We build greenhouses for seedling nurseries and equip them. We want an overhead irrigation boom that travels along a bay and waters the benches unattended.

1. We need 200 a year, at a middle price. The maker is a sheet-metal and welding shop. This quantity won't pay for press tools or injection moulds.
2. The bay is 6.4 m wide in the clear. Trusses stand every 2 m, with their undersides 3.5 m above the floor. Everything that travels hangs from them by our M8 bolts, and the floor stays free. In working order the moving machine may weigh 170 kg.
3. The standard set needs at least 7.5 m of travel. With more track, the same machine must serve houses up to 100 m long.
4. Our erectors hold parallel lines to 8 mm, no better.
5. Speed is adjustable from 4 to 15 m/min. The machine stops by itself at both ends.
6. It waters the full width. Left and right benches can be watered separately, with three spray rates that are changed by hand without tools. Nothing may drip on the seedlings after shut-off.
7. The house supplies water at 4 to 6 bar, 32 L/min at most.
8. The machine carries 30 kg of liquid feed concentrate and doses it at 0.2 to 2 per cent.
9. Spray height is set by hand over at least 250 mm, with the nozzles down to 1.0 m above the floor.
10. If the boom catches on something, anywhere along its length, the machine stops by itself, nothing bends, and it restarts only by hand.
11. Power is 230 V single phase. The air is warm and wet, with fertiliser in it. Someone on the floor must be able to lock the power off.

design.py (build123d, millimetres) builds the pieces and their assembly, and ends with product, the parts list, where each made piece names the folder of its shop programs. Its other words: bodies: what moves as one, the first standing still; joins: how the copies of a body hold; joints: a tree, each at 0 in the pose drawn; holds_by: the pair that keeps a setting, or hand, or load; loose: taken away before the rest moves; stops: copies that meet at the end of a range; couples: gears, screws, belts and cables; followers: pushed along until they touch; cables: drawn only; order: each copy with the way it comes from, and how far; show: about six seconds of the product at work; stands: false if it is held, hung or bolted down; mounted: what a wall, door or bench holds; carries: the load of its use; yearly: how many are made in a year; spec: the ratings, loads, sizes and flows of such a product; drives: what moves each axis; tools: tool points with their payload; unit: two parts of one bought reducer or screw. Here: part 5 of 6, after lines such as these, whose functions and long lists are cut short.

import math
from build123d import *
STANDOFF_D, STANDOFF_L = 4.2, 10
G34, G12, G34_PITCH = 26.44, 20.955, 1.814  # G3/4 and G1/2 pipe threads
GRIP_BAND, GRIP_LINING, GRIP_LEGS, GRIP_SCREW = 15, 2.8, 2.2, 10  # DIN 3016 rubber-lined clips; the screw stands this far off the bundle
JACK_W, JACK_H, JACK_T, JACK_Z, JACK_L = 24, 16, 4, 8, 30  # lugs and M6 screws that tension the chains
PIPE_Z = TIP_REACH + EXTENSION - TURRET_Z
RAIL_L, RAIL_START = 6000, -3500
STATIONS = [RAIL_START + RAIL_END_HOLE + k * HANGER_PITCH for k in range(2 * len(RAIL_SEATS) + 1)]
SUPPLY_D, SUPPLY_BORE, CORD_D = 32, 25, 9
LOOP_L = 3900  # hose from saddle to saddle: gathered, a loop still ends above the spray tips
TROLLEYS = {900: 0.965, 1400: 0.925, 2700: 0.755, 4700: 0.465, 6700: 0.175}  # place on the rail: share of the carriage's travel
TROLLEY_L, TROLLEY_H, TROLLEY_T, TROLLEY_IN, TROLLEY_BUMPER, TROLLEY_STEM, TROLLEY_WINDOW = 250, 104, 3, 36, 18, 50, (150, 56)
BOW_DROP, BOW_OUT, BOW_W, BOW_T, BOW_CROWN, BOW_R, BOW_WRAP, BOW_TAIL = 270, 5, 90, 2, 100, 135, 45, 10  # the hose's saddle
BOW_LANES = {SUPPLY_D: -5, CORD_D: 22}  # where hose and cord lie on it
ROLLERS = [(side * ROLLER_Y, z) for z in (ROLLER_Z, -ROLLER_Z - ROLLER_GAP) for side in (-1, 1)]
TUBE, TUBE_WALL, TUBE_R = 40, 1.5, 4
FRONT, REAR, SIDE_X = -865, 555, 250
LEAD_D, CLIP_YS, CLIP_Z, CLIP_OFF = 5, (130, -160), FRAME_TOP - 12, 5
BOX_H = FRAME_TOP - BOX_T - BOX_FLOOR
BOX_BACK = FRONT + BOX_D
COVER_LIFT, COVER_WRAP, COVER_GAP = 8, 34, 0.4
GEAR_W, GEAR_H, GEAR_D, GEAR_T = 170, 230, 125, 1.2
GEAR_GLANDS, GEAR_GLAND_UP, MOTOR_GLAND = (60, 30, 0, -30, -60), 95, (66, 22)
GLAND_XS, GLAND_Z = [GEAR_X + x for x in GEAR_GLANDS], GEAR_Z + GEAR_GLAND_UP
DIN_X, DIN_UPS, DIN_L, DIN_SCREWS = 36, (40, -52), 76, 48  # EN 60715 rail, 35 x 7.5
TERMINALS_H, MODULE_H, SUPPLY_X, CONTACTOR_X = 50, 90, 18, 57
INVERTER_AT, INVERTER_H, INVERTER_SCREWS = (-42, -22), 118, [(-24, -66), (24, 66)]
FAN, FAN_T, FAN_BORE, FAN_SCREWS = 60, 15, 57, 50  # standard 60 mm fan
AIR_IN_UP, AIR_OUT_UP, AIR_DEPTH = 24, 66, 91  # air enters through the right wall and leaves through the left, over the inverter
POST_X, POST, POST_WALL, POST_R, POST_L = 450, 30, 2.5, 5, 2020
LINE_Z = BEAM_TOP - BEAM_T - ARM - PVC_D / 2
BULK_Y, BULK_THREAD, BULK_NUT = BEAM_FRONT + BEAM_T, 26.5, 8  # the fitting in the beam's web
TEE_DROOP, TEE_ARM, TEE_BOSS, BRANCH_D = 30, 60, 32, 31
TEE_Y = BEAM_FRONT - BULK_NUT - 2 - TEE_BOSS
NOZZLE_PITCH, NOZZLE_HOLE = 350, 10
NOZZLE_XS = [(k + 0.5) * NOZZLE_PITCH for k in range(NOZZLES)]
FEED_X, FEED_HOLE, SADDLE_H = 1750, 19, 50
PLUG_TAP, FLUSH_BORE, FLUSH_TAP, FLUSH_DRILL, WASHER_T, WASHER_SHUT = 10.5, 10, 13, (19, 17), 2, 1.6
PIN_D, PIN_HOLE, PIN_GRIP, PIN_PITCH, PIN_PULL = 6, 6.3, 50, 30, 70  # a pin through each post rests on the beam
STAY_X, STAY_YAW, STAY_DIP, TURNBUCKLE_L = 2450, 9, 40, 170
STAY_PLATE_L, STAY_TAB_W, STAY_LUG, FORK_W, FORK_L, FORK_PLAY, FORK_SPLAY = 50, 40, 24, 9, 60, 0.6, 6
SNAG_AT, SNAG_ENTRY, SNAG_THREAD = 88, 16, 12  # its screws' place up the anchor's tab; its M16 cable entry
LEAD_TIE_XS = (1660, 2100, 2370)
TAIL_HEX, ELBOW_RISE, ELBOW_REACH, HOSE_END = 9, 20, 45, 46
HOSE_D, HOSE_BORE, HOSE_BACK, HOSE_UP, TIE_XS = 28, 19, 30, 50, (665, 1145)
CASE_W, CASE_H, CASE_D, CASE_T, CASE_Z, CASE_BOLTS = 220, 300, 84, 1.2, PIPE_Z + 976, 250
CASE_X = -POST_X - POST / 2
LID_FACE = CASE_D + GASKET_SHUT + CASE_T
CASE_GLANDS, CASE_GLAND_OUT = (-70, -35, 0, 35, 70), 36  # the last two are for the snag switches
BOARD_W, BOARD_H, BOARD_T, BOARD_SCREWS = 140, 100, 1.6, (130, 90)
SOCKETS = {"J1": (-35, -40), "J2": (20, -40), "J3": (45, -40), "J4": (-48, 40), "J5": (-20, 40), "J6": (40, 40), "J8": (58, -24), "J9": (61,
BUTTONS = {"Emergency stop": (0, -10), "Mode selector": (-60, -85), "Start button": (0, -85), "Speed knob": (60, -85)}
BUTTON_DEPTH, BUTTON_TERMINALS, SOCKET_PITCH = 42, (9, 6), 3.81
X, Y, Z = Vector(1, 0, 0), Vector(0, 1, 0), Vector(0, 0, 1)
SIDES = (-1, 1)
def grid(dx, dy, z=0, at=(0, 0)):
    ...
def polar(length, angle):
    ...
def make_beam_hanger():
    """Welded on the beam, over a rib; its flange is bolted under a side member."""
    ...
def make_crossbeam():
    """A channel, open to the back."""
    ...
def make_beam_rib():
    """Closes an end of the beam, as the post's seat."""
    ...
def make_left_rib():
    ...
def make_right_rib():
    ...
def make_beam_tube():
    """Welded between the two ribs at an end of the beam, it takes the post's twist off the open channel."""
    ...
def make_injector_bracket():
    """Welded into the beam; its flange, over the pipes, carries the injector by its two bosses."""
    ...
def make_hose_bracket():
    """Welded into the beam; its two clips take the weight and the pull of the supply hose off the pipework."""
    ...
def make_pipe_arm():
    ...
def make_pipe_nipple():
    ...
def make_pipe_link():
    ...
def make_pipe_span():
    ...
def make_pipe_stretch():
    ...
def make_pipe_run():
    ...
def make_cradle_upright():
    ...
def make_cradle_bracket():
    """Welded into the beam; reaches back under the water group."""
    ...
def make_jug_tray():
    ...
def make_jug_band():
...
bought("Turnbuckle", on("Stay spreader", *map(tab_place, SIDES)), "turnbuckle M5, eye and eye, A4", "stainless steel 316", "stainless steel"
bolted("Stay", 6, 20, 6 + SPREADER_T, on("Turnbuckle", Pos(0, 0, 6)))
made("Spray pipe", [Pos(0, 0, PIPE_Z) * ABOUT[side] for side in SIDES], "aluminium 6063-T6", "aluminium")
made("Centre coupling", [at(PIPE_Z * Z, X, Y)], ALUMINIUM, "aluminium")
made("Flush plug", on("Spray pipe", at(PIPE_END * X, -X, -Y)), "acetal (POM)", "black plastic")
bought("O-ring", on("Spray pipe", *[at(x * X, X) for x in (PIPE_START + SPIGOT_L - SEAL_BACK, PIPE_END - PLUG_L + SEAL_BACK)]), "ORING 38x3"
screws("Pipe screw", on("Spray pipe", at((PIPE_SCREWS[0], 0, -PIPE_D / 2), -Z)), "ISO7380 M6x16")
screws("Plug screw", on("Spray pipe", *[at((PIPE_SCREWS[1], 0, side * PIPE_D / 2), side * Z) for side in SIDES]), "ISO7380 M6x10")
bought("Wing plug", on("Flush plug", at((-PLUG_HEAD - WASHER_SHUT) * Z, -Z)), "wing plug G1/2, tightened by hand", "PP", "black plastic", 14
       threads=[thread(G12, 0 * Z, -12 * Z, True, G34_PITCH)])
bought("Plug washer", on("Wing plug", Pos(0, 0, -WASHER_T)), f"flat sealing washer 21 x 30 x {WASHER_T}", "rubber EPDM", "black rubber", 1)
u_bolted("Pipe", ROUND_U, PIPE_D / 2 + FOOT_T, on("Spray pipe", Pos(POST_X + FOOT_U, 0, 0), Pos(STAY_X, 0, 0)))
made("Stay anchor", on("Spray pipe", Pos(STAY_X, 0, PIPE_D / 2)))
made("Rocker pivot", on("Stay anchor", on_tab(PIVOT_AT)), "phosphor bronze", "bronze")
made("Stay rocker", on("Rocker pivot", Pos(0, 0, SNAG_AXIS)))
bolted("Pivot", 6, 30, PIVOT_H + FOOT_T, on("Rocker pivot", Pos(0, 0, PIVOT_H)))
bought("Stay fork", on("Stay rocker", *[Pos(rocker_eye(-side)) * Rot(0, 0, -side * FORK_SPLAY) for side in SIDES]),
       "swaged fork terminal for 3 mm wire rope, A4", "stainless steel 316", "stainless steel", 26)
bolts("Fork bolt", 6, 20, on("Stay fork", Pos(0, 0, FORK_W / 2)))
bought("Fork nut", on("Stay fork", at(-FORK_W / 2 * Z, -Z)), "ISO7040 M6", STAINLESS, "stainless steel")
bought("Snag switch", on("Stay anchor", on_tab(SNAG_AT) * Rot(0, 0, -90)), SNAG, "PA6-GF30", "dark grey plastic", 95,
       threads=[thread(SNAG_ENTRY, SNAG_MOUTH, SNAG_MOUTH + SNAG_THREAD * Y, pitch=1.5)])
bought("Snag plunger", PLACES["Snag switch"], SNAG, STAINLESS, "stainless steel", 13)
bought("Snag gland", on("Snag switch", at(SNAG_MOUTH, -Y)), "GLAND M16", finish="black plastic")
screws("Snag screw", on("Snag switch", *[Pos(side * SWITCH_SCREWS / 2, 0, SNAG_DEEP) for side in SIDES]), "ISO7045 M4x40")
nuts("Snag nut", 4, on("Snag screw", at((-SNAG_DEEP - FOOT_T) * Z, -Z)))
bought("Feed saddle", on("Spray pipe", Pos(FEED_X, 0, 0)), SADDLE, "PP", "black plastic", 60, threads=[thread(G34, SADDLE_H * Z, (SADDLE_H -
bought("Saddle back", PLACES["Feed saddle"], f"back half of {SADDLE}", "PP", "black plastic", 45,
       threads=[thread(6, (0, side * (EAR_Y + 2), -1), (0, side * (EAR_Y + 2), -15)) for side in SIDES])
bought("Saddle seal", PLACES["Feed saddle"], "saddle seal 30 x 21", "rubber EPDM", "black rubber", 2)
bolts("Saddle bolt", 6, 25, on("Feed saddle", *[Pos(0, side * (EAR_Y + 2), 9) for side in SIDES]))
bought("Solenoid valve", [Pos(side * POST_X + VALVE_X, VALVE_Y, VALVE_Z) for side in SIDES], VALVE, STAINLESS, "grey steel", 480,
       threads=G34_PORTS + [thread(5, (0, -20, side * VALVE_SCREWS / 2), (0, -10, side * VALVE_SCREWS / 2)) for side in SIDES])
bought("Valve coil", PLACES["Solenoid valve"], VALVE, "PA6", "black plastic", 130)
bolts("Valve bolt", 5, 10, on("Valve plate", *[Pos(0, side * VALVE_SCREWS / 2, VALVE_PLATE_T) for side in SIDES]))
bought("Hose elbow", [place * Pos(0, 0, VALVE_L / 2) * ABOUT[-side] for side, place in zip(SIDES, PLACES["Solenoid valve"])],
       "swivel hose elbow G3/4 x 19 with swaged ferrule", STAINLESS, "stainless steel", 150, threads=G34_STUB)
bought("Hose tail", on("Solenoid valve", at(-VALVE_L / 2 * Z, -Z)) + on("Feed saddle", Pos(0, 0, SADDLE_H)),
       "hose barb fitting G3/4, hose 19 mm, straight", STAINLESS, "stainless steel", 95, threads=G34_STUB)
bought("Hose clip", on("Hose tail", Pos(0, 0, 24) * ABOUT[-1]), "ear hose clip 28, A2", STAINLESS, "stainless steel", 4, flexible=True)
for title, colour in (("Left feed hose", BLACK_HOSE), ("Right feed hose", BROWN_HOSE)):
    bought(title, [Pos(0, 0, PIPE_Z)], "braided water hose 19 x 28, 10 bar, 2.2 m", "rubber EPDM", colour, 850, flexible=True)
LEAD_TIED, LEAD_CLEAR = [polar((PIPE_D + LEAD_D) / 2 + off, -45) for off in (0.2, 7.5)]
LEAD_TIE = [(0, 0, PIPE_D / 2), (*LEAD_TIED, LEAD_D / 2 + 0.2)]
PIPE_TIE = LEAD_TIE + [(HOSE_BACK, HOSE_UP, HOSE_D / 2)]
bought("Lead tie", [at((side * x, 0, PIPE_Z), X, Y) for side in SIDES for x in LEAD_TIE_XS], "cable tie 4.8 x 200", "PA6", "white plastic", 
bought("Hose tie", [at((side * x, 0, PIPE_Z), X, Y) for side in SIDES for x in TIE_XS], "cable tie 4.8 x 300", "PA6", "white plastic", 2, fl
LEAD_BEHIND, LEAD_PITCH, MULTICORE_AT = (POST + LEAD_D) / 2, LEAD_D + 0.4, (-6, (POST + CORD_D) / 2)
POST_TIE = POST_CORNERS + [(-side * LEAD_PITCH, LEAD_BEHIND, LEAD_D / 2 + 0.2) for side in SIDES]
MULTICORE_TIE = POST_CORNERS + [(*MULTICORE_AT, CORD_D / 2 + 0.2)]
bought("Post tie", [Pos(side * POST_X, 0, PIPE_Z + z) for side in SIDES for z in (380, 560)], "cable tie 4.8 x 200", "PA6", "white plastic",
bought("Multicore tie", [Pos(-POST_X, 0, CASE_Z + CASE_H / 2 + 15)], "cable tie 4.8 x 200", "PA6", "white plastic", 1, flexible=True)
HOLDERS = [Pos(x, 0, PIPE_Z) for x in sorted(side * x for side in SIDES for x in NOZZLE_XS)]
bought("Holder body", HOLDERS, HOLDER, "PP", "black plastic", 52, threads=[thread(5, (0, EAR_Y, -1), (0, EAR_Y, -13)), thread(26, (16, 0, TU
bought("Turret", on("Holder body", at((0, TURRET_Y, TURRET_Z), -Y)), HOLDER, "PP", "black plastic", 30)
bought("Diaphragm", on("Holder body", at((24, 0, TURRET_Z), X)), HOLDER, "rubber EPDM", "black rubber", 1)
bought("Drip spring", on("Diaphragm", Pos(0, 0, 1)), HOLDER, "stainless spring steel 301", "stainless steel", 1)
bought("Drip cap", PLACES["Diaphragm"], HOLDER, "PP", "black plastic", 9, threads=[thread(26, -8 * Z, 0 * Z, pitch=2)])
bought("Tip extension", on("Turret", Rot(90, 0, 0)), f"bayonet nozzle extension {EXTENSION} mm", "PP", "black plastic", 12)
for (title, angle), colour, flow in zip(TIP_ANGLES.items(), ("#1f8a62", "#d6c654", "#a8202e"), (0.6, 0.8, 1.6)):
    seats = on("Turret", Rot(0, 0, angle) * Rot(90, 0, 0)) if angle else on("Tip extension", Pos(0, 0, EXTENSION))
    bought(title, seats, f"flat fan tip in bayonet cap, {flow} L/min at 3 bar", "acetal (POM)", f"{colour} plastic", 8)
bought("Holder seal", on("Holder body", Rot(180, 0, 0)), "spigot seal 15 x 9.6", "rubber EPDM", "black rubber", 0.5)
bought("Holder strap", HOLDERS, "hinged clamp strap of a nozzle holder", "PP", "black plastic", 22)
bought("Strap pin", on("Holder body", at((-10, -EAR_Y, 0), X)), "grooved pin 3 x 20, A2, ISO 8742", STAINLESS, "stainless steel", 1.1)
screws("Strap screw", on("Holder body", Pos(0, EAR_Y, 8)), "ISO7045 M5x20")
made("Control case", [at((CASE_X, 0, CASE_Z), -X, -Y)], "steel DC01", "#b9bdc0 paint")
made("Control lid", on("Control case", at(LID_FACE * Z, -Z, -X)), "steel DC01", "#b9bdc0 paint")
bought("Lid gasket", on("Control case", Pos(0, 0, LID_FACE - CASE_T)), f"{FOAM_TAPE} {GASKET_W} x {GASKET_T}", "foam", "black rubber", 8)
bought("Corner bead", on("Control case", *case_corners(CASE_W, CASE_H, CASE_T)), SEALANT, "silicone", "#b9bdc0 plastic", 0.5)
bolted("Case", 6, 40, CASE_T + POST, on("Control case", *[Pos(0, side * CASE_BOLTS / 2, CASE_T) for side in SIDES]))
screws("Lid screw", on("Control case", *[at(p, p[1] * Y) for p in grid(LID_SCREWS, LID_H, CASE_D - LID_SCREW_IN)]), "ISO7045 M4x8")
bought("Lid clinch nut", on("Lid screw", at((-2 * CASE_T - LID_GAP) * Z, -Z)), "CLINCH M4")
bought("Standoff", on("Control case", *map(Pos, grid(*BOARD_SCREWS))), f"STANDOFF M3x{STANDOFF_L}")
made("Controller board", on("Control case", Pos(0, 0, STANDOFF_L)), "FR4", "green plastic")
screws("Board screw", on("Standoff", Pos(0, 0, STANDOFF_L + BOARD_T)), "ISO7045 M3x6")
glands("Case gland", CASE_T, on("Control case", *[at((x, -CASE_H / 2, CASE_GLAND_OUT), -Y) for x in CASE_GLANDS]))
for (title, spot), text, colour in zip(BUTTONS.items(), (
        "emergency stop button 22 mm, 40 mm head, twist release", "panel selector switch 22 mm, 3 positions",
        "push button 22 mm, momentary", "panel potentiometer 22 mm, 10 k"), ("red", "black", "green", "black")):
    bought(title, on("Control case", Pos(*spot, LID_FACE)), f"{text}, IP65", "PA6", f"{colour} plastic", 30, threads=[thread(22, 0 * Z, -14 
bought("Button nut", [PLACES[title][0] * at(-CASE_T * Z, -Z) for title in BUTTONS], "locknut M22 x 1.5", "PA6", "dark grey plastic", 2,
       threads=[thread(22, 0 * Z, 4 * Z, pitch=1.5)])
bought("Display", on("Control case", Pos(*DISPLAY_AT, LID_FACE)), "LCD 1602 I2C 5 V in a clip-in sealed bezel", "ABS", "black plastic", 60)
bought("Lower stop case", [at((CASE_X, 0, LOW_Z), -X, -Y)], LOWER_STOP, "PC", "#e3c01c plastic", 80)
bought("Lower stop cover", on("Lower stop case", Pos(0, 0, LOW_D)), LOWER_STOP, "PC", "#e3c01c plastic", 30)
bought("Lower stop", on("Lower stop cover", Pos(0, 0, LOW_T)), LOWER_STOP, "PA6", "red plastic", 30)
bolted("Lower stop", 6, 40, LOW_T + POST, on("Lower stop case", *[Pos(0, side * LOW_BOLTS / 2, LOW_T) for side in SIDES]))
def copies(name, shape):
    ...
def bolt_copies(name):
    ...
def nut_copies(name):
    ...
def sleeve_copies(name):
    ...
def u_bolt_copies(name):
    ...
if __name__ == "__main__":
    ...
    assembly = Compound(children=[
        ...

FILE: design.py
        *copies("Contactor", make_din_module(36, MODULE_H, 66, 4)),  # Contactor
        *copies("Beam hanger", make_beam_hanger()),  # Beam hanger
        *bolt_copies("Frame bolt"),  # Frame bolt
        *nut_copies("Frame nut"),  # Frame nut
        *copies("Crossbeam", make_crossbeam()),  # Crossbeam
        *copies("Beam rib", make_beam_rib()),  # Beam rib
        *copies("Left rib", make_left_rib()),  # Left rib
        *copies("Right rib", make_right_rib()),  # Right rib
        *copies("Beam tube", make_beam_tube()),  # Beam tube
        *bolt_copies("Rib bolt"),  # Rib bolt
        *nut_copies("Rib nut"),  # Rib nut
        *copies("Injector bracket", make_injector_bracket()),  # Injector bracket
        *copies("Hose bracket", make_hose_bracket()),  # Hose bracket
        *copies("Tow grip", make_grip(SUPPLY_D)),  # Tow grip
        *bolt_copies("Tow grip bolt"),  # Tow grip bolt
        *nut_copies("Tow grip nut"),  # Tow grip nut
        *copies("Cradle bracket", make_cradle_bracket()),  # Cradle bracket
        *copies("Cradle upright", make_cradle_upright()),  # Cradle upright
        *sleeve_copies("Upright sleeve"),  # Upright sleeve
        *bolt_copies("Cradle bolt"),  # Cradle bolt
        *nut_copies("Cradle nut"),  # Cradle nut
        *copies("Jug tray", make_jug_tray()),  # Jug tray
        *bolt_copies("Tray bolt"),  # Tray bolt
        *nut_copies("Tray nut"),  # Tray nut
        *copies("Jug band", make_jug_band()),  # Jug band
        *bolt_copies("Band bolt"),  # Band bolt
        *nut_copies("Band nut"),  # Band nut
        *copies("Jug", make_jug()),  # Jug
        *copies("Drain cock", make_drain_cock()),  # Drain cock
        *copies("Jug cap", make_jug_cap()),  # Jug cap
        *copies("Suction tube", make_suction_tube()),  # Suction tube
        *copies("Filling tube", make_filling_tube()),  # Filling tube
        *copies("Strainer", make_strainer()),  # Strainer
        *copies("Tube tie", make_tie(*UPRIGHT_TIE)),  # Tube tie
        *copies("Elbow", make_elbow()),  # Elbow
        *copies("Inlet adaptor", make_inlet_adaptor()),  # Inlet adaptor
        *copies("Inlet tail", make_hose_tail(SUPPLY_BORE)),  # Inlet tail
        *copies("Supply hose end", make_ring(SUPPLY_BORE, SUPPLY_D, HOSE_END)),  # Supply hose end
        *copies("Supply clip", make_hose_clip(SUPPLY_D)),  # Supply clip
        *copies("Check valve", make_check_valve()),  # Check valve
        *copies("Ball valve", make_ball_valve()),  # Ball valve
        *copies("Valve handle", make_valve_handle()),  # Valve handle
        *copies("Filter head", make_filter_head()),  # Filter head
        *copies("Filter bowl", make_filter_bowl()),  # Filter bowl
        *copies("Filter screen", make_filter_screen()),  # Filter screen
        *copies("Injector", make_injector()),  # Injector
        *bolt_copies("Injector bolt"),  # Injector bolt
        *copies("Union end", make_union_end()),  # Union end
        *copies("Injector piston", make_injector_piston()),  # Injector piston
        *copies("Ratio sleeve", make_ratio_sleeve()),  # Ratio sleeve
        *copies("Bulkhead", make_bulkhead()),  # Bulkhead
        *copies("Bulkhead nut", make_thin_nut(G34, 36, BULK_NUT)),  # Bulkhead nut
        *copies("Hose tee", make_hose_tee()),  # Hose tee
        *copies("Branch hose end", make_ring(HOSE_BORE, BRANCH_D, HOSE_END)),  # Branch hose end
        *copies("Branch clip", make_hose_clip(BRANCH_D)),  # Branch clip
        *copies("Pipe run", make_pipe_run()),  # Pipe run
        *copies("Pipe stretch", make_pipe_stretch()),  # Pipe stretch
        *copies("Pipe span", make_pipe_span()),  # Pipe span
        *copies("Pipe nipple", make_pipe_nipple()),  # Pipe nipple
        *copies("Pipe link", make_pipe_link()),  # Pipe link
        *copies("Pipe arm", make_pipe_arm()),  # Pipe arm
        *sleeve_copies("Arm sleeve"),  # Arm sleeve
        *bolt_copies("Arm bolt"),  # Arm bolt
        *nut_copies("Arm nut"),  # Arm nut
        *u_bolt_copies("Line U-bolt"),  # Line U-bolt
        *nut_copies("Line nut"),  # Line nut
        *copies("Post", make_post()),  # Post
        *sleeve_copies("Post sleeve"),  # Post sleeve
        *copies("Post foot", make_post_foot()),  # Post foot
        *copies("Valve plate", make_valve_plate()),  # Valve plate
        *copies("Post plug", make_tube_plug(POST, POST_WALL, POST_R)),  # Post plug
        *u_bolt_copies("Post U-bolt"),  # Post U-bolt
        *nut_copies("Post nut"),  # Post nut
        *bolt_copies("Lift stop bolt"),  # Lift stop bolt
        *nut_copies("Lift stop nut"),  # Lift stop nut
        *copies("Height pin", make_height_pin()),  # Height pin
        *copies("Stay spreader", make_stay_spreader()),  # Stay spreader
        *u_bolt_copies("Spreader U-bolt"),  # Spreader U-bolt
        *nut_copies("Spreader nut"),  # Spreader nut
        *copies("Turnbuckle", make_turnbuckle()),  # Turnbuckle
        *bolt_copies("Stay bolt"),  # Stay bolt
        *nut_copies("Stay nut"),  # Stay nut
        *copies("Spray pipe", make_spray_pipe()),  # Spray pipe
        *copies("Centre coupling", make_centre_coupling()),  # Centre coupling
        *copies("Flush plug", make_flush_plug()),  # Flush plug
        *copies("O-ring", make_o_ring()),  # O-ring
        *copies("Pipe screw", make_button_screw(6, 16)),  # Pipe screw
        *copies("Plug screw", make_button_screw(6, 10)),  # Plug screw
        *copies("Wing plug", make_wing_plug()),  # Wing plug
        *copies("Plug washer", make_ring(21, 30, WASHER_T)),  # Plug washer
        *u_bolt_copies("Pipe U-bolt"),  # Pipe U-bolt
        *nut_copies("Pipe nut"),  # Pipe nut
        *copies("Stay anchor", make_stay_anchor()),  # Stay anchor
        *copies("Rocker pivot", make_rocker_pivot()),  # Rocker pivot
        *copies("Stay rocker", make_stay_rocker()),  # Stay rocker
        *bolt_copies("Pivot bolt"),  # Pivot bolt
        *nut_copies("Pivot nut"),  # Pivot nut
        *copies("Snag switch", make_snag_switch()),  # Snag switch
        *copies("Snag plunger", make_snag_plunger()),  # Snag plunger
        *copies("Snag gland", make_gland()),  # Snag gland
        *copies("Snag screw", make_pan_screw(4, 40)),  # Snag screw
        *nut_copies("Snag nut"),  # Snag nut
        *copies("Stay fork", make_stay_fork()),  # Stay fork
        *bolt_copies("Fork bolt"),  # Fork bolt
        *copies("Fork nut", make_insert_nut()),  # Fork nut
        *copies("Feed saddle", make_feed_saddle()),  # Feed saddle
        *copies("Saddle back", make_saddle_back()),  # Saddle back
        *copies("Saddle seal", make_pipe_seal(21, 30, 0.9)),  # Saddle seal
        *bolt_copies("Saddle bolt"),  # Saddle bolt
        *copies("Solenoid valve", make_solenoid_valve()),  # Solenoid valve
        *copies("Valve coil", make_valve_coil()),  # Valve coil
        *bolt_copies("Valve bolt"),  # Valve bolt
        *copies("Hose elbow", make_hose_elbow()),  # Hose elbow
        *copies("Hose tail", make_hose_tail(HOSE_BORE)),  # Hose tail
        *copies("Hose clip", make_hose_clip(HOSE_D)),  # Hose clip
        *copies("Left feed hose", make_feed_hose(-1)),  # Left feed hose
        *copies("Right feed hose", make_feed_hose(1)),  # Right feed hose
        *copies("Hose tie", make_tie(*PIPE_TIE)),  # Hose tie
        *copies("Lead tie", make_tie(*LEAD_TIE)),  # Lead tie
        *copies("Post tie", make_tie(*POST_TIE)),  # Post tie
        *copies("Multicore tie", make_tie(*MULTICORE_TIE)),  # Multicore tie
        *copies("Holder body", make_holder_body()),  # Holder body
        *copies("Turret", make_turret()),  # Turret
        *copies("Diaphragm", make_ring(0, 26, 1)),  # Diaphragm
        *copies("Drip spring", make_ring(10, 12, 10)),  # Drip spring
        *copies("Drip cap", make_drip_cap()),  # Drip cap
        *copies("Tip extension", make_tip_extension()),  # Tip extension
        *copies("Green tip", make_spray_tip(Plane.YZ, (38, 18))),  # Green tip
        *copies("Yellow tip", make_spray_tip(Plane.XZ, (48, 22))),  # Yellow tip
        *copies("Red tip", make_spray_tip(Plane.XZ, (48, 22))),  # Red tip
        *copies("Holder seal", make_pipe_seal(NOZZLE_HOLE - 0.4, 15, 0.5)),  # Holder seal
        *copies("Holder strap", make_holder_strap()),  # Holder strap
        *copies("Strap pin", make_ring(0, 3, 20)),  # Strap pin
        *copies("Strap screw", make_pan_screw(5, 20)),  # Strap screw
        *copies("Control case", make_control_case()),  # Control case
        *copies("Control lid", make_control_lid()),  # Control lid
        *copies("Lid gasket", make_lid_gasket()),  # Lid gasket
        *copies("Corner bead", make_corner_bead(CASE_T, CASE_D)),  # Corner bead
        *bolt_copies("Case bolt"),  # Case bolt
        *nut_copies("Case nut"),  # Case nut
        *copies("Lid screw", make_pan_screw(4, 8)),  # Lid screw
        *copies("Lid clinch nut", make_clinch_nut(4)),  # Lid clinch nut
        *copies("Standoff", make_ring(3, STANDOFF_D, STANDOFF_L)),  # Standoff
        *copies("Controller board", make_controller_board()),  # Controller board
        *copies("Board screw", make_pan_screw(3, 6)),  # Board screw
        *copies("Case gland", make_gland()),  # Case gland
        *copies("Case gland nut", make_thin_nut(16, 22, 5)),  # Case gland nut
        *copies("Emergency stop", make_operator("Emergency stop")),  # Emergency stop
        *copies("Mode selector", make_operator("Mode selector")),  # Mode selector
        *copies("Start button", make_operator("Start button")),  # Start button
        *copies("Speed knob", make_operator("Speed knob")),  # Speed knob
        *copies("Button nut", make_thin_nut(22, 27, 4)),  # Button nut
        *copies("Display", make_display()),  # Display
        *copies("Lower stop case", make_low_case()),  # Lower stop case
        *copies("Lower stop cover", make_low_cover()),  # Lower stop cover
        *copies("Lower stop", make_operator("Emergency stop")),  # Lower stop
        *bolt_copies("Lower stop bolt"),  # Lower stop bolt
        *nut_copies("Lower stop nut"),  # Lower stop nut
    ])


# ======== The product
def some(name, *numbers):
    """Copies of a piece by number, or all of them."""
    return [f"{name}-{k}" for k in numbers or range(1, len(PLACES[name]) + 1)]


def every(*names):
    return [copy for name in names for copy in some(name)]


def place_of(copy):
    name, _, number = copy.rpartition("-")
    return PLACES[name][int(number) - 1]


def spot(copy, point=(0, 0, 0)):
    return (place_of(copy) * Pos(point)).position


def axis_of(copy, way=Z):
    return [round(v, 4) for v in spot(copy, way) - spot(copy)]


def in_gear(x, y, z):
    return spot("Gear case-1", (x, y, z))


def hinge(name, carrier, copy, **more):
    """A body of the same name that turns about a copy's own z axis."""
    return {"name": name, "type": "hinge", "on": carrier, "moves": name, "at": list(spot(copy)), "axis": axis_of(copy), **more}


def pairs(firsts, seconds, how):
    """Joins each copy to its partner; a shorter second list is shared out evenly."""
    return [[copy, seconds[k * len(seconds) // len(firsts)], how] for k, copy in enumerate(firsts)]


def put(items, way=Z, travel=60):
    return [{"put": items, "from": list(way), "travel": travel}]


def along_axis(items, travel=30, sense=1):
    """Screws, nuts and the like come along their own axes: one step for each direction."""
    ways = {}
    for copy in items:
        ways.setdefault(tuple(axis_of(copy, sense * Z)), []).append(copy)
    return [step for way, same in ways.items() for step in put(same, way, travel)]


def from_aside(items, lift, aside):
    """Nuts in a tight place come in sideways, then go down their own axes."""
    return [{"put": [copy], "path": [[lift * v for v in axis_of(copy)], list(aside)]} for copy in items]


def fasten(name, travel=0):
    screws = along_axis(some(f"{name} bolt"), travel or BOLTS[f"{name} bolt"][1] + 2)
    return screws + (along_axis(some(f"{name} nut"), 18) if f"{name} nut" in NUTS else [])


def u_fasten(name):
    return along_axis(some(f"{name} U-bolt"), 70, -1) + along_axis(some(f"{name} nut"), 12)


def formed(items, how):
    return [{"put": [copy], "in_place": how} for copy in items]


def group(name, steps, way=Z, travel=100):
    return [{"group": name, "steps": steps}] + put([f"@{name}"], way, travel)


HOLDER_NUMBERS, TROLLEY_NUMBERS = range(1, len(HOLDERS) + 1), range(1, len(TROLLEYS) + 1)
GRIPS, ANCHOR_NUMBER = [f"{name} grip{part}" for part in ("", " bolt", " nut") for name in ("Hose", "Cord")], len(TROLLEYS) + 1
SUPPLY_END, EARTH_POINT = ("Inlet tail", "Supply hose end", "Supply clip"), ("Earth stud", "Earth tag", "Earth nut")
ON_WALL = every("Pressure regulator", "Main switch", "Breaker")

def on_trolley(name, k):
    return some(name, *range((k - 1) * len(ROLLERS) + 1, k * len(ROLLERS) + 1))


BODIES = {
    "track": every("Rail", "Rail end", "Rail plug", "Rail splice", "Rail hanger", "Hanger head", "Hanger stub", "Hanger screw", "Splice screw", "Splice nut",
                   "Hose anchor", "Anchor U-bolt", "Anchor nut", "Stop plate", "Stop bar", "Stop U-bolt", "Stop nut", "Cam plate", "Cam bolt", "Cam nut",
                   "Buffer", "Buffer stud", "Buffer nut", "Switch handle") + ON_WALL + [f"{name}-{ANCHOR_NUMBER}" for name in ("Hose saddle", *GRIPS)]
    + [f"{name}-2" for name in SUPPLY_END] + [f"{name}-4" for name in EARTH_POINT],
    "carriage": [],
    "front axle": ["Axle-1", *some("Wheel hub", 1, 2), "Wheel tread-1", "Plain tread-1", *some("Bearing inner ring", 1, 2), *some("Sprocket", 1, 3),
                   *some("Set screw", 1, 3), *some("Key", 1, 2, 3, 4), *some("Circlip", 1, 2, 3, 4), *some("Grub screw", 1, 2, 3, 4)],
    "rear axle": ["Axle-2", *some("Wheel hub", 3, 4), "Wheel tread-2", "Plain tread-2", *some("Bearing inner ring", 3, 4), "Sprocket-2",
                  "Set screw-2", *some("Key", 5, 6, 7), *some("Circlip", 5, 6, 7, 8), *some("Grub screw", 5, 6, 7, 8)],
    "output": ["Output shaft-1", "Reducer wheel-1", "Slip hub-1", "Hub screw-1", "Key-8", "Key-9", "Output circlip-1"],
    "rotor": ["Motor rotor-1", "Reducer worm-1"],
    "front limit": ["Switch lever-1"],
    "rear limit": ["Switch lever-2"],
    "shut-off": ["Valve handle-1"],
    "piston": ["Injector piston-1"],
    "boom": every("Post", "Post sleeve", "Post foot", "Valve plate", "Post plug", "Lift stop bolt", "Lift stop nut", "Stay spreader", "Spreader U-bolt", "Spreader nut",
                  "Turnbuckle", "Stay bolt", "Stay nut", "Spray pipe", "Centre coupling", "Flush plug", "O-ring", "Pipe screw", "Pipe U-bolt", "Pipe nut",
                  "Stay anchor", "Rocker pivot", "Pivot bolt", "Pivot nut", "Snag switch", "Snag gland", "Snag screw", "Snag nut", "Lead tie",
                  "Feed saddle", "Saddle back", "Saddle seal", "Saddle bolt", "Solenoid valve", "Valve coil", "Valve bolt", "Hose elbow",
                  "Hose tail", "Hose clip", "Left feed hose", "Right feed hose", "Hose tie", "Holder body", "Diaphragm", "Drip spring", "Drip cap",
                  "Holder seal", "Holder strap", "Strap pin", "Strap screw", "Control case", "Control lid", "Case bolt", "Case nut", "Lid screw",
                  "Lid clinch nut", "Standoff", "Controller board", "Board screw", "Case gland", "Case gland nut", *BUTTONS, "Button nut", "Display",
                  "Lid gasket", "Corner bead", "Plug screw", "Wing plug", "Plug washer", "Post tie", "Multicore tie",
                  "Lower stop case", "Lower stop cover", "Lower stop", "Lower stop bolt", "Lower stop nut"),
    **{f"rocker {k}": [copy] for k, copy in enumerate(some("Stay rocker"), 1)},
    **{f"snag plunger {k}": [copy] for k, copy in enumerate(some("Snag plunger"), 1)},
    **{f"fork {k}": [copy, f"Fork bolt-{k}", f"Fork nut-{k}"] for k, copy in enumerate(some("Stay fork"), 1)},
    **{f"turret {k}": [f"{name}-{k}" for name in ("Turret", "Tip extension", *TIP_ANGLES)] for k in HOLDER_NUMBERS},
    **{f"height pin {k}": [copy] for k, copy in enumerate(some("Height pin"), 1)},
    **{f"trolley {k}": [f"{name}-{k}" for name in ("Trolley plate", "Hose saddle", *GRIPS)] + on_trolley("Roller screw", k) + on_trolley("Roller nut", k)
       for k in TROLLEY_NUMBERS},
    **{f"roller {k}": [copy] for k, copy in enumerate(some("Trolley roller"), 1)},
}

BODIES["carriage"] = [copy for copy in every(*PIECES) if not any(copy in members for members in BODIES.values())]

# The water group in the order of flow, with the way that each piece is pushed on
WATER_GROUP = [("Inlet adaptor-1", Z), ("Elbow-1", Z), ("Pipe run-1", -X), ("Union end-2", -X), ("Check valve-1", -X), ("Union end-1", -X),
               ("Pipe nipple-1", -X), ("Union end-4", -X), ("Ball valve-1", -X), ("Union end-3", -X), ("Pipe stretch-1", -X), ("Elbow-2", -X),
               ("Pipe nipple-2", -Y), ("Elbow-3", -Y), ("Pipe nipple-3", X), ("Union end-5", X), ("Filter head-1", X), ("Union end-6", X),
               ("Pipe span-1", X), ("Union end-7", X), ("Injector-1", X), ("Union end-8", X), ("Pipe nipple-4", X), ("Elbow-4", X),
               ("Pipe nipple-5", -Y), ("Elbow-5", -Y), ("Pipe link-1", -X), ("Elbow-6", -X), ("Pipe link-2", -Y), ("Bulkhead-1", -Y)]
COMES_WITH = {"Ball valve-1": ["Valve handle-1"], "Filter head-1": ["Filter bowl-1", "Filter screen-1"], "Injector-1": ["Injector piston-1", "Ratio sleeve-1"]}
SWITCHGEAR = every("Terminal row", "Power supply", "Contactor")

JOINS = [
    # MIG fillets, before galvanising
    *pairs(some("Hanger head"), some("Rail hanger"), "weld"),
    *pairs(some("Hanger stub"), some("Rail hanger"), "weld"),
    *pairs(some("Stop bar"), some("Stop plate"), "weld"),
    *pairs(some("Hose saddle"), every("Trolley plate", "Hose anchor"), "weld"),
    *pairs(some("Post foot"), some("Post"), "weld"),
    *pairs(some("Valve plate"), some("Post"), "weld"),
    # TIG fillets; motor bed and gear plate are spot welded, the studs by capacitor discharge
    *[[bar, member, "weld"] for bar in every("End bar", "Cross bar") for member in some("Side member")],
    *pairs(every("Chain guard", "Sensor bracket", "Frame stud"), ["Side member-1"], "weld"),
    *pairs(["Cord tab-1", "Jack lug-1"], ["Side member-2"], "weld"),
    ["Jack lug-2", "Reducer plate-1", "weld"],
    *pairs(some("Bearing sleeve"), some("Side member"), "weld"),  # tacks, dressed flush, since these go in from below
    *pairs(some("Arm sleeve"), some("Pipe arm"), "weld"),
    *pairs(every("Gear plate", "Gear rim"), ["Gear case-1"], "weld"),
    *pairs(some("Switch plate"), some("Side member"), "weld"),
    *pairs(every("Box back", "Motor bed"), ["Box shell-1"], "weld"),
    *pairs(every("Hood tongue", "Roof stud"), ["Box roof-1"], "weld"),
    *pairs(every("Beam hanger", "Beam rib", "Left rib", "Right rib", "Cradle bracket", "Injector bracket", "Hose bracket"), ["Crossbeam-1"], "weld"),
    *pairs(["Beam rib-1", "Left rib-1", "Beam rib-2", "Right rib-1"], some("Beam tube"), "weld"),
    *pairs(every("Wheel tread", "Plain tread"), some("Wheel hub", 1, 3, 2, 4), "overmould"),
    # The plugs hold by oversize fins that bend over in the bore, drawn as fitted
    *pairs(some("Rail plug"), some("Rail", 1, 2) + some("Rail end"), "press"),
    *pairs(some("Frame plug"), some("Side member"), "press"),
    *pairs(some("Post plug"), some("Post"), "press"),
    # These hold by a clinching groove or raised ridges, drawn at the hole's size
    *pairs(every("Box clinch nut", "Cover pin"), ["Box shell-1"], "press"),
    *pairs(some("Bed clinch nut"), ["Motor bed-1"], "press"),
    *pairs(every("DIN stud", "Inverter stud"), ["Gear case-1"], "press"),
    *pairs(some("Earth stud"), every("Gear case", "Gear plate", "Box back", "Hose anchor"), "press"),
    *pairs(some("Hatch clinch nut"), ["Box back-1"], "press"),
    *pairs(every("Lid clinch nut", "Standoff"), ["Control case-1"], "press"),
    *pairs(some("Strap pin"), some("Holder body"), "press"),
    *pairs(SWITCHGEAR, some("DIN rail", 1, 2, 2), "snap"),  # each has a sprung slider, drawn as a fixed lip
    ["Display-1", "Control lid-1", "clamp"],  # by its bezel's clips, which are left off
    ["Lid gasket-1", "Control lid-1", "glue"],
    *pairs(some("Corner bead"), ["Control case-1"], "glue"),
    ["Gear gasket-1", "Gear lid-1", "glue"],
    *pairs(some("Gear bead"), ["Gear case-1"], "glue"),
    *pairs(some("Lead clip"), some("Side member"), "glue"),
    ["Jug-1", "Jug tray-1", "rests"],
    ["Filter screen-1", "Filter head-1", "press"],  # pushed in by hand on its O-ring, and kept there by the bowl
    *pairs(some("Valve coil"), some("Solenoid valve"), "press"),  # slid on the core tube and held by its nut
    *[[a, b, "glue"] for (a, _), (b, _) in zip(WATER_GROUP, WATER_GROUP[1:]) if not {a, b} & set(every(*UNITS))],  # solvent cement
    *pairs(some("Holder strap"), some("Spray pipe"), "clamp"),
    *pairs(some("Feed saddle"), some("Spray pipe"), "clamp"),
    # Tips and extensions lock by a quarter turn on bayonet lugs, against a gasket
    *[join for name in ("Tip extension", "Yellow tip", "Red tip") for join in pairs(some(name), some("Turret"), "press")],
    *pairs(some("Green tip"), some("Tip extension"), "press"),
    *[[hose, f"{name}-{k}", how] for hose, numbers in (("Left feed hose-1", (1, 3)), ("Right feed hose-1", (2, 4)))
      for k in numbers for name, how in (("Hose tail", "press"), ("Hose clip", "clamp"))],
    *pairs(some("Supply hose end"), some("Inlet tail"), "press"),
    *pairs(some("Branch hose end"), ["Hose tee-1"], "press"),
    *pairs(every("Supply hose end", "Branch hose end"), every("Supply clip", "Branch clip"), "clamp"),
    *pairs(some("Hose tie"), some("Spray pipe"), "tie"),
    *pairs(some("Lead tie"), some("Spray pipe"), "tie"),
    *pairs(some("Post tie"), some("Post"), "tie"),
    ["Multicore tie-1", "Post-1", "tie"],
    ["Tube tie-1", "Cradle upright-1", "tie"],
    ["Filling tube-1", "Jug cap-1", "press"],  # only pushed through a snug hole; its tie holds it
    ["Suction tube-1", "Injector-1", "press"],
    *pairs(some("Strainer"), every("Suction tube", "Filling tube"), "press"),
]


def axle_steps(k):
    """The axle with its sprockets, bearings and wheels."""
    left, right = 2 * k - 1, 2 * k
    key, clip = 4 * k - 4, 4 * k - 4
    steps = put([f"Axle-{k}"])
    if k == 1:
        steps += along_axis(["Key-4"]) + put(["Sprocket-3"], -X, 260) + along_axis(["Set screw-3"])
    for n, way in ((left, -X), (right, X)):
        steps += put([f"Pillow block-{n}", f"Bearing inner ring-{n}"], way, 150) + along_axis(some("Grub screw", 2 * n - 1, 2 * n))
    steps += along_axis([f"Key-{key + 3}"]) + put([f"Sprocket-{k}"], -X, 120) + along_axis([f"Set screw-{k}"])
    steps += put([f"Circlip-{clip + 1}"], -X, 70) + put([f"Circlip-{clip + 2}"], X, 70) + along_axis(some("Key", key + 1, key + 2))
    for n, tread, way, outer in ((left, "Wheel tread", -X, 3), (right, "Plain tread", X, 4)):
        wheel = put([f"Wheel hub-{n}"]) + formed([f"{tread}-{k}"], "poured")  # pressed and cured on the hub
        steps += group(f"wheel {n}", wheel, way, 70) + put([f"Circlip-{clip + outer}"], way, 20)
    return steps


GEARED_MOTOR = (
    put(every("Reducer", "Reducer worm", "Reducer wheel", "Output bearing", "Output seal", "Input bearing", "Worm bearing"))
    + put(every("Motor", "Motor cowl", "Motor rotor"), -Y)
    + [{"put": some("Motor screw", *numbers), "path": [[0, 18, 0], [side * 60, 0, 0]]} for side, numbers in zip(SIDES, ((1, 4), (2, 3)))]
    + group("sled", put(["Reducer plate-1"]) + put(["Jack lug-2"], -Z) + along_axis(["Sled screw-1"], JACK_L), -Z) + along_axis(some("Reducer screw"))
    + from_aside(some("Reducer nut", 1, 2), 9, -60 * X) + from_aside(some("Reducer nut", 3, 4), 9, 60 * X)
    + group("keyed shaft", put(["Output shaft-1"]) + along_axis(some("Key", 8, 9)), -X, 100) + put(["Output circlip-1"], X, 20)
    + put(["Slip hub-1"], -X) + along_axis(["Hub screw-1"], 15))


def earth_steps(k):
    return along_axis([f"Earth stud-{k}"], 15, -1) + along_axis([f"Earth tag-{k}"], 15) + along_axis([f"Earth nut-{k}"], 15)


GEAR_CASE = (
    put(["Gear case-1"]) + along_axis(every("DIN stud", "Inverter stud"), 15, -1) + earth_steps(1) + put(["Gear rim-1"], -Y)
    + group("stand", put(["Gear plate-1"]) + earth_steps(2), Y) + formed(some("Gear bead"), "poured")
    + along_axis(some("Gear gland")) + [step for nut in some("Gear gland nut") for step in from_aside([nut], 12, in_gear(0, 0, 150) - spot(nut))]
    + along_axis(["Air filter-2"]) + along_axis(some("Outlet screw")) + along_axis(some("Outlet nut"), 8)
    + put(every("DIN rail", "Inverter"), -Y, 140)
    + along_axis(every("DIN nut", "Inverter nut"), 12) + put(SWITCHGEAR, -Y, 140)
    + along_axis(["Air filter-1"]) + along_axis(some("Fan screw")) + from_aside(["Case fan-1"], 23, -140 * Y) + along_axis(some("Fan nut"), 8)
    + group("gear lid", put(["Gear lid-1"]) + put(["Gear gasket-1"], Y), -Y) + along_axis(some("Gear screw"), 12))
COVER = put(["Box cover-1"]) + put(["Cam lock-1"], -Y) + put(["Lock nut-1"], Y) + put(["Lock cam-1"], Y)
# Lock and latches are drawn shut, so the cover goes on before latches and roof; with them undone it lifts off at any time
DRIVE_BOX = (
    put(["Box shell-1"]) + along_axis(some("Cover pin"), 15, -1) + group("bed", put(["Motor bed-1"]) + along_axis(some("Bed clinch nut")), Y, 200) + put(["Box back-1"], Y)
    + along_axis(every("Box clinch nut", "Hatch clinch nut"), 10) + earth_steps(3)
    + along_axis(some("Box gland")) + along_axis(some("Box gland nut"), 12) + put(some("Catch plate"), -Y) + along_axis(some("Catch rivet"))
    + [{"group": "geared motor", "steps": GEARED_MOTOR}, {"put": ["@geared motor"], "path": [[0, 0, 30], [15, 0, 0], [0, 0, 300]]}]
    + fasten("Tension", BOX_H)  # left slack until the chain is on
    + [{"group": "gear case", "steps": GEAR_CASE}, {"put": ["@gear case"], "path": [[-5, 0, 0], [0, 0, 15], [0, -450, 0]]}] + fasten("Gear plate", 15)
    + [{"group": "cover", "steps": COVER}, {"put": ["@cover"], "path": [[0, 0, COVER_LIFT], [0, -80, 0]]}]
    + [{"put": some("Toggle latch"), "path": [[0, 0, -3.3], [0, -80, 0]]}] + along_axis(some("Latch rivet"))
    + group("roof", put(["Box roof-1"]) + put(every("Hood tongue", "Roof stud"))))
CARRIAGE = (
    put(["Side member-1"]) + put(every("End bar", "Cross bar")) + put(["Side member-2"], -Z) + put(["Chain guard-1"], -X)
    + put(every("Sensor bracket", "Switch plate", "Frame stud", "Cord tab") + ["Jack lug-1"])
    + along_axis(every("Frame plug", "Bearing sleeve", "Frame sleeve", "Bar sleeve", "Lead clip", "Frame gland"), 45)
    + along_axis(["Frame gland nut-1"]) + [{"put": ["Wear strip-1"], "path": [[0, 0, 5], [0, -35, 0], [0, 0, 100]]}]
    + along_axis(some("Strip screw"), 100) + along_axis(some("Strip nut"), 15)
    + along_axis(["Sensor nut-1"], 20) + put(["Pulse sensor-1"], -Y, 60) + along_axis(["Sensor nut-2"], 40)
    + group("front wheel set", axle_steps(1), Z, 150) + group("rear wheel set", axle_steps(2), Z, 150)
    + put(some("Keeper"), -Z) + fasten("Bearing") + along_axis(some("Jack nut"), 10) + along_axis(some("Jack screw"), JACK_L)
    + along_axis(["Limit switch-1", "Switch lever-1", "Limit switch-2", "Switch lever-2"]) + along_axis(some("Switch screw"), 40)
    + from_aside(some("Switch nut"), 15, 150 * Z)
    + group("drive box", DRIVE_BOX, -Z) + fasten("Box")
    + formed(every("Drive chain", "Axle chain"), "wound")  # laid on open and closed by a connecting link
    # The sled screw is turned in, and the tension bolts are tightened through the roof
    + put(some("Access plug"), Z, 15) + put(["Box hatch-1"], Y) + along_axis(some("Hatch screw"), 12)
    + put(every("Chain cover", "Chain hood"), Z, 150) + along_axis(every("Frame stud nut", "Roof stud nut")) + put(["Lead grommet-1"], X, 20))


def saddle_steps(k):
    """The saddle goes through its window raised, and is set down to be welded."""
    return ([{"put": [f"Hose saddle-{k}"], "path": [[0, 0, 51], [250, 0, 0]]}]
            + [step for name in GRIPS for step in along_axis([f"{name}-{k}"], 15)])


def hose_end_steps(name, *numbers):
    """The clip is slid on first, and pinched shut once the hose is on its barb."""
    return along_axis(some(f"{name} hose end", *numbers), HOSE_END) + formed(some(f"{name} clip", *numbers), "threaded")


def hanger_steps(k):
    return group(f"hanger {k}", put([f"Rail hanger-{k}"]) + along_axis([f"Hanger stub-{k}"], 60) + put([f"Hanger head-{k}"]))


def rail_steps(k, side):
    """One side's rails are spliced on trestles, lifted, and pushed sideways on the stubs' pins."""
    lengths = [f"Rail splice-{k}", f"Rail-{k + 2}", f"Rail splice-{k + 2}", f"Rail end-{k}"]
    return group(f"rails {k}", put([f"Rail-{k}"]) + [step for copy in lengths for step in put([copy], Y, 200)]
                 + along_axis(some("Splice screw", k, k + 2), 70) + along_axis(some("Splice nut", k, k + 2)), -side * X, 60)


TRACK = (
    [step for k in range(1, 2 * len(STATIONS) + 1) for step in hanger_steps(k)] + rail_steps(1, -1) + rail_steps(2, 1) + along_axis(some("Hanger screw"))
    + group("hose anchor", put(["Hose anchor-1"]) + saddle_steps(ANCHOR_NUMBER) + earth_steps(4), X) + u_fasten("Anchor")
    + put(ON_WALL + ["Switch handle-1"], -Y) + along_axis(["Inlet tail-2"]) + hose_end_steps("Supply", 2))
END_STOPS = (
    [step for k, side in zip((1, 2), SIDES) for step in group(f"stop {k}", put([f"Stop plate-{k}"]) + put([f"Stop bar-{k}"], side * Y), -side * Y)]
    + u_fasten("Stop") + put(["Cam plate-1"], Y) + put(["Cam plate-2"], -Y) + fasten("Cam")
    + along_axis(every("Buffer", "Buffer stud")) + along_axis(every("Buffer nut", "Rail plug")))


def trolley_steps(k):
    return (put([f"Trolley plate-{k}"]) + saddle_steps(k) + put(on_trolley("Trolley roller", k), X) + along_axis(on_trolley("Roller screw", k), 70)
            + along_axis(on_trolley("Roller nut", k)))


def anchor_steps(k):
    both = (2 * k - 1, 2 * k)
    forks = [step for fork in some("Stay fork", *both) for step in put([fork], axis_of(fork, X))]
    rocker = [step for name in ("Rocker pivot", "Stay rocker", "Pivot bolt", "Pivot nut") for step in along_axis([f"{name}-{k}"], 35)]
    switch = (group(f"snag switch {k}", put([f"Snag switch-{k}", f"Snag plunger-{k}"]) + along_axis([f"Snag gland-{k}"]), axis_of(f"Snag switch-{k}"))
              + along_axis(some("Snag screw", *both), 45) + along_axis(some("Snag nut", *both)))
    return group(f"anchor {k}", put([f"Stay anchor-{k}"]) + rocker + switch + forks + along_axis(some("Fork bolt", *both)) + along_axis(some("Fork nut", *both)))


BEAM = (
    put(["Crossbeam-1"]) + group("left ribs", put(["Beam tube-1"]) + put(["Left rib-1"], X) + put(["Beam rib-1"], -X), Y)
    + group("right ribs", put(["Beam tube-2"]) + put(["Hose bracket-1"], -X) + put(["Right rib-1"], -X) + put(["Beam rib-2"], X), Y)
    + put(every("Cradle bracket", "Injector bracket"), Y, 100) + fasten("Rib") + put(some("Beam hanger"))
    + put(some("Pipe arm"), Y, 100) + along_axis(some("Arm sleeve")) + fasten("Arm")
    + put(some("Cradle upright"), -Z) + along_axis(some("Upright sleeve")) + fasten("Cradle")
    + group("water group", [step for copy, way in WATER_GROUP for step in put([copy, *COMES_WITH.get(copy, [])], way, 25)], Y, 320)
    + fasten("Injector") + u_fasten("Line") + put(["Bulkhead nut-1"], -Y) + put(["Hose tee-1"], -Y) + along_axis(["Inlet tail-1"])
    + hose_end_steps("Branch") + hose_end_steps("Supply", 1) + along_axis(some("Tow grip")) + fasten("Tow grip"))
CRADLE = (
    put(["Jug tray-1"], -Z) + fasten("Tray")
    + [{"put": ["Jug-1"], "path": [[0, 0, 60], [0, -300, 0]]}] + put(["Drain cock-1"], -Y)
    + put(["Jug band-1"], -Y, 150) + put(["Jug band-2"], Y, 150) + fasten("Band")
    + [{"put": ["Strainer-1"], "path": [[0, 0, 690], [0, -200, 0]]}] + put(["Jug cap-1"]) + formed(every("Suction tube", "Filling tube"), "threaded")
    + along_axis(["Strainer-2"]) + formed(["Tube tie-1"], "tied"))
POSTS = (
    [step for k, side in zip((1, 2), SIDES) for step in group(
        f"post {k}", put([f"Post-{k}"]) + put([f"Post foot-{k}"], -Z) + put([f"Valve plate-{k}"], Y) + put([f"Post plug-{k}"]), side * X)]
    + along_axis(some("Post U-bolt"), 70, -1) + from_aside(sorted(some("Post nut"), key=lambda copy: spot(copy).Y), 14, 120 * Y)
    + along_axis(some("Height pin"), PIN_PULL) + along_axis(some("Post sleeve"), 35) + fasten("Lift stop")
    + put(["Stay spreader-1"], -X) + put(["Stay spreader-2"], X) + u_fasten("Spreader")
    + along_axis(some("Turnbuckle")) + fasten("Stay"))
SPRAY_LINE = (
    put(["Centre coupling-1"]) + put(["O-ring-1"], -X) + put(["O-ring-3"], X) + put(["Spray pipe-1"], -X, 90) + put(["Spray pipe-2"], X, 90)
    + [step for k, side in zip((1, 2), SIDES) for step in group(f"plug {k}", put([f"Flush plug-{k}"]) + put([f"O-ring-{2 * k}"], -side * X), side * X)]
    + along_axis(every("Pipe screw", "Plug screw")) + along_axis(some("Plug washer")) + along_axis(some("Wing plug")) + put(some("Holder seal"), -Z)
    + put(every("Holder body", "Turret", "Diaphragm", "Drip spring", "Drip cap"), -Z) + put(some("Holder strap"))
    + put(some("Strap pin"), X, 25) + along_axis(some("Strap screw"))
    + put(some("Saddle seal")) + put(some("Feed saddle")) + put(some("Saddle back"), -Z) + fasten("Saddle"))
HOSES = (
    put(every("Solenoid valve", "Valve coil"), Y) + fasten("Valve") + along_axis(every("Hose elbow", "Hose tail"))  # on PTFE tape
    + formed(every("Left feed hose", "Right feed hose"), "threaded")
    + formed(some("Hose clip"), "threaded")  # slid on the hose first, then pinched shut at the ear
    + formed(every("Hose tie", "Lead tie", "Post tie", "Multicore tie"), "tied"))
CASE = (
    put(["Control case-1"]) + along_axis(some("Lid clinch nut"), 10) + along_axis(some("Standoff"), 15, -1) + formed(some("Corner bead"), "poured")
    + along_axis(some("Case gland")) + along_axis(some("Case gland nut"), 12) + put(["Controller board-1"], -X, 100) + along_axis(some("Board screw")))
LID = put(["Control lid-1"]) + put(every(*BUTTONS, "Display"), -X) + put(every("Button nut", "Lid gasket"), X)
ORDER = (
    TRACK + [step for k, y in reversed(list(enumerate(TROLLEYS, 1))) for step in group(f"hose trolley {k}", trolley_steps(k), -Y, y - RAIL_START + TROLLEY_L)]
    + group("drive carriage", CARRIAGE, -Y, REAR - RAIL_START + 50) + END_STOPS + group("beam", BEAM, -Z) + fasten("Frame") + CRADLE + POSTS
    + group("spray line", SPRAY_LINE, -Z) + anchor_steps(1) + anchor_steps(2) + u_fasten("Pipe") + HOSES
    + group("case", CASE, -X) + fasten("Case") + group("lid", LID, -X) + along_axis(some("Lid screw"), 12)
    + put(["Lower stop case-1"], -X) + fasten("Lower stop") + put(["Lower stop cover-1", "Lower stop-1"], -X)
    + along_axis(some("Tip extension"), 16) + along_axis(every(*TIP_ANGLES), 16))


def cable(d, finish, *stops):
    """A cable or hose through (body, point) or (body, point, direction); without a direction it runs smoothly on."""
    points = [Vector(stop[1]) for stop in stops]
    legs = [(b - a).normalized() for a, b in zip(points, points[1:])]
    ways = [Vector(stop[2]) if len(stop) > 2 else legs[max(k - 1, 0)] + legs[min(k, len(legs) - 1)] for k, stop in enumerate(stops)]
    return {"d": d, "finish": finish, "through": [[stop[0], list(p), list(way.normalized())] for stop, p, way in zip(stops, points, ways)]}


def via(body, *stops):
    return [(body, *stop) if len(stop) == 2 else (body, stop) for stop in map(tuple, stops)]


def festoon(d, slack):
    """The loops from the anchor to the carriage, inward over each saddle; slack: how much lower than the hose they hang."""
    lane, lift = BOW_LANES[d], d / 2 + GRIP_LINING
    out, down = polar(BOW_R + lift, 90 - BOW_WRAP)
    wing = lambda side: ((side * (BOW_CROWN / 2 + out), lane, down - BOW_R), (-X).rotate(Axis.Y, side * BOW_WRAP))
    over = [wing(1), ((BOW_CROWN / 2, lane, lift), -X), ((-BOW_CROWN / 2, lane, lift), -X), wing(-1)]
    ys, stops = [*TROLLEYS, STATIONS[-1]], []
    for k, body in reversed(list(enumerate([f"trolley {k}" for k in TROLLEY_NUMBERS] + ["track"]))):
        hang = lambda x, y, depth: spot(f"Hose saddle-{k + 1}", (x, y + lane, -depth))
        sag = lambda span: math.sqrt(((LOOP_L - 520) / 2) ** 2 - (0.57 * span) ** 2) + slack
        if body != "track":
            span = ys[k + 1] - ys[k]
            stops += via(body, hang(0, span / 2, sag(span)), hang(215, 0.22 * span, 0.78 * sag(span)), hang(255, 0.02 * span, 300))
        stops += via(body, *[(spot(f"Hose saddle-{k + 1}", p), way) for p, way in over])
        if k:
            span = ys[k] - ys[k - 1]
            stops += via(body, hang(-255, -0.02 * span, 300), hang(-215, -0.22 * span, 0.78 * sag(span)))
    first = lambda x, y, z: (x, y + lane - BOW_LANES[SUPPLY_D], z)
    return (stops + via("trolley 1", first(85, ys[0] - 30, 1450), first(60, ys[0] - 200, 400))
            + via("carriage", first(190, 450, 60 - slack), first(330, 310, 380), first(345, 290, 900)))


def down_the_wall(copy, point, d):
    """From an outlet that points up on the gable wall, toward the anchor's saddle."""
    start, bow = spot(copy, point), ANCHOR_BOW.position
    return via("track", (start, Z), (start.X - 5, start.Y - 30, start.Z + 350), (bow.X + 255, bow.Y + BOW_LANES[d] + 15, bow.Z - 300))


TERMINAL_TOP, TERMINAL_FOOT = [DIN_UPS[0] + side * TERMINALS_H / 2 for side in (1, -1)]
MODULE_TOP, MODULE_FOOT = [DIN_UPS[1] + side * MODULE_H / 2 for side in (1, -1)]
INVERTER_TOP, INVERTER_FOOT = [INVERTER_AT[1] + side * INVERTER_H / 2 for side in (1, -1)]


def into_box(gland):
    """Through a gland in the box's back and the one in line with it in the gear case, down to the terminal row."""
    return via("carriage", ((GLAND_XS[gland], BOX_BACK + 30, GLAND_Z), -Y), (in_gear(GEAR_GLANDS[gland], GEAR_GLAND_UP, 9), -Y),
               (in_gear(DIN_X + 24 - 11 * gland, TERMINAL_TOP, 38), -Z))


def gear_wire(d, colour, *stops):
    """A wire in the gear case, through (point, direction) in the case's own measure."""
    return cable(d, f"{colour} plastic", *[("carriage", in_gear(*p), axis_of("Gear case-1", way)) for p, way in stops])


def between_rows(d, colour, x):
    return gear_wire(d, colour, ((x, TERMINAL_FOOT, 30), -Y), ((x, MODULE_TOP, 30), -Y))


def fan_lead(colour, bend):
    """From the fan's rear edge down to a terminal of the contactor's coil."""
    edge = AIR_DEPTH - FAN / 2
    return gear_wire(2, colour, ((GEAR_W / 2 - GEAR_T - FAN_T / 2, MODULE_TOP + bend, edge), -Z), ((CONTACTOR_X + 15, MODULE_TOP, edge - bend), -Y))


def to_inverter(d, colour, x, z, rise):
    """From the top of the terminal row over to the top of the inverter."""
    end = INVERTER_AT[0] + 2 * x
    return gear_wire(d, colour, ((x, TERMINAL_TOP, z), Y), (((x + end) / 2, TERMINAL_TOP + rise, z + 20), -X), ((end, INVERTER_TOP, z + 45), -Y))


def tag_end(k):
    return spot(f"Earth tag-{k}", (0, 18, 2.5))


def in_case(x, y, z):
    return spot("Control case-1", (x, y, z))


def socket(name):
    return in_case(*SOCKETS[name], STANDOFF_L + BOARD_T)


def into_case(gland, name):
    """Up through a gland in the control box's bottom to a socket of the board."""
    x = CASE_GLANDS[gland]
    return via("boom", (in_case(x, -CASE_H / 2 - 30, CASE_GLAND_OUT), Z), (in_case(x, -CASE_H / 2 + 12, CASE_GLAND_OUT), Z),
               (in_case(SOCKETS[name][0], SOCKETS[name][1] - 30, CASE_GLAND_OUT), Z), (socket(name), X))


def panel_leads(copy, name, pins):
    """A wire from each terminal of a control to its pin, counted in pitches from the socket's middle, with a loop that lets the lid come off."""
    (x, y), (to_x, to_y), wires = BUTTONS[copy[:-2]], SOCKETS[name], []
    for (dx, dy, z), pin, colour in zip(grid(*BUTTON_TERMINALS, LID_FACE - BUTTON_DEPTH), pins, ("red", "blue", "yellow")):
        end = to_x + pin * SOCKET_PITCH
        loop = [(x + dx + 8, y + dy + 12, z - 4), (80, y + dy + 40, z - 4), (98 + dx / 2, 45, 55), (70, 62 + dy, 55), (end + 15, to_y + 4, 45)]
        wires.append(cable(1.6, f"{colour} plastic", *via("boom", in_case(x + dx, y + dy, z), *[in_case(*p) for p in loop],
                                                          (in_case(end, to_y, STANDOFF_L + BOARD_T), X))))
    return wires


def clipped(side):
    """Forward through the two clips inside a side member."""
    return [((side * (SIDE_X - TUBE / 2 - CLIP_OFF), y + past, CLIP_Z), -Y) for y, past in zip(CLIP_YS, (10, -10))]


def under_case(gland):
    y = -CASE_GLANDS[gland]
    return (CASE_X - 5, (y + 60) / 2, CASE_Z - CASE_H / 2 - 85)


def branch_hose(k, side):
    elbow = spot(f"Hose elbow-{k}", (ELBOW_REACH, 0, ELBOW_RISE))
    return cable(BRANCH_D, BROWN_HOSE, *via("carriage", (spot(f"Branch hose end-{k}", HOSE_END * Z), tee_way(side)), (side * 140, TEE_Y - 5, LINE_Z - 128),
                                            (side * 198, TEE_Y - 5, LINE_Z - 305)),
                 *via("boom", (side * 262, -30, elbow.Z + 110), (elbow, side * X)))


def stay(k):
    return cable(3, "stainless steel", ("boom", spot(f"Turnbuckle-{k}", (TURNBUCKLE_L + 9, 0, 3))), (f"fork {k}", spot(f"Stay fork-{k}", FORK_L * X)))


def snag_lead(k, side, gland, name, to_post, to_case, onto=PIPE_Z + 120):
    """From a snag switch round a drip loop, inward along the pipe, and up the left post beside the right valve's lead; its two cores end on the socket's outer pins. It lies on the post from the height onto."""
    by_pipe = lambda x, y, z: (side * x, y, PIPE_Z + z)
    clamps = [STAY_X, FEED_X, *[x for x in NOZZLE_XS if POST_X < x < STAY_X]]
    run = sorted([(x, *LEAD_CLEAR) for x in clamps] + [(x, *LEAD_TIED) for x in TIE_XS + LEAD_TIE_XS], reverse=True)
    up = (side * LEAD_PITCH - POST_X, LEAD_BEHIND)
    *inside, (_, middle, _) = into_case(gland, name)
    cores = [cable(1.6, f"{colour} plastic", inside[-1], ("boom", middle + pin * SOCKET_PITCH * Y, X)) for pin, colour in zip(SIDES, ("red", "blue"))]
    return cores + [cable(LEAD_D, "black rubber", *via(
        "boom", *[(spot(f"Snag gland-{k}", z * Z), axis_of(f"Snag gland-{k}")) for z in (-SNAG_THREAD, 26)],
        (by_pipe(STAY_X + 25, 0, 33), side * X), by_pipe(STAY_X + 70, 32, 12), *[(by_pipe(*p), -side * X) for p in run], *to_post,
        ((*up, onto), Z), ((*up, CASE_Z - 410), Z), *to_case), *inside)]


COILS = [spot(copy, (0, 47, -42)) for copy in some("Valve coil")]
LIMITS = [spot(copy, (-30, 20, 14)) for copy in some("Limit switch")]
BEHIND = POST / 2 + 9
UP_POST = (MULTICORE_AT[0] - POST_X, MULTICORE_AT[1])
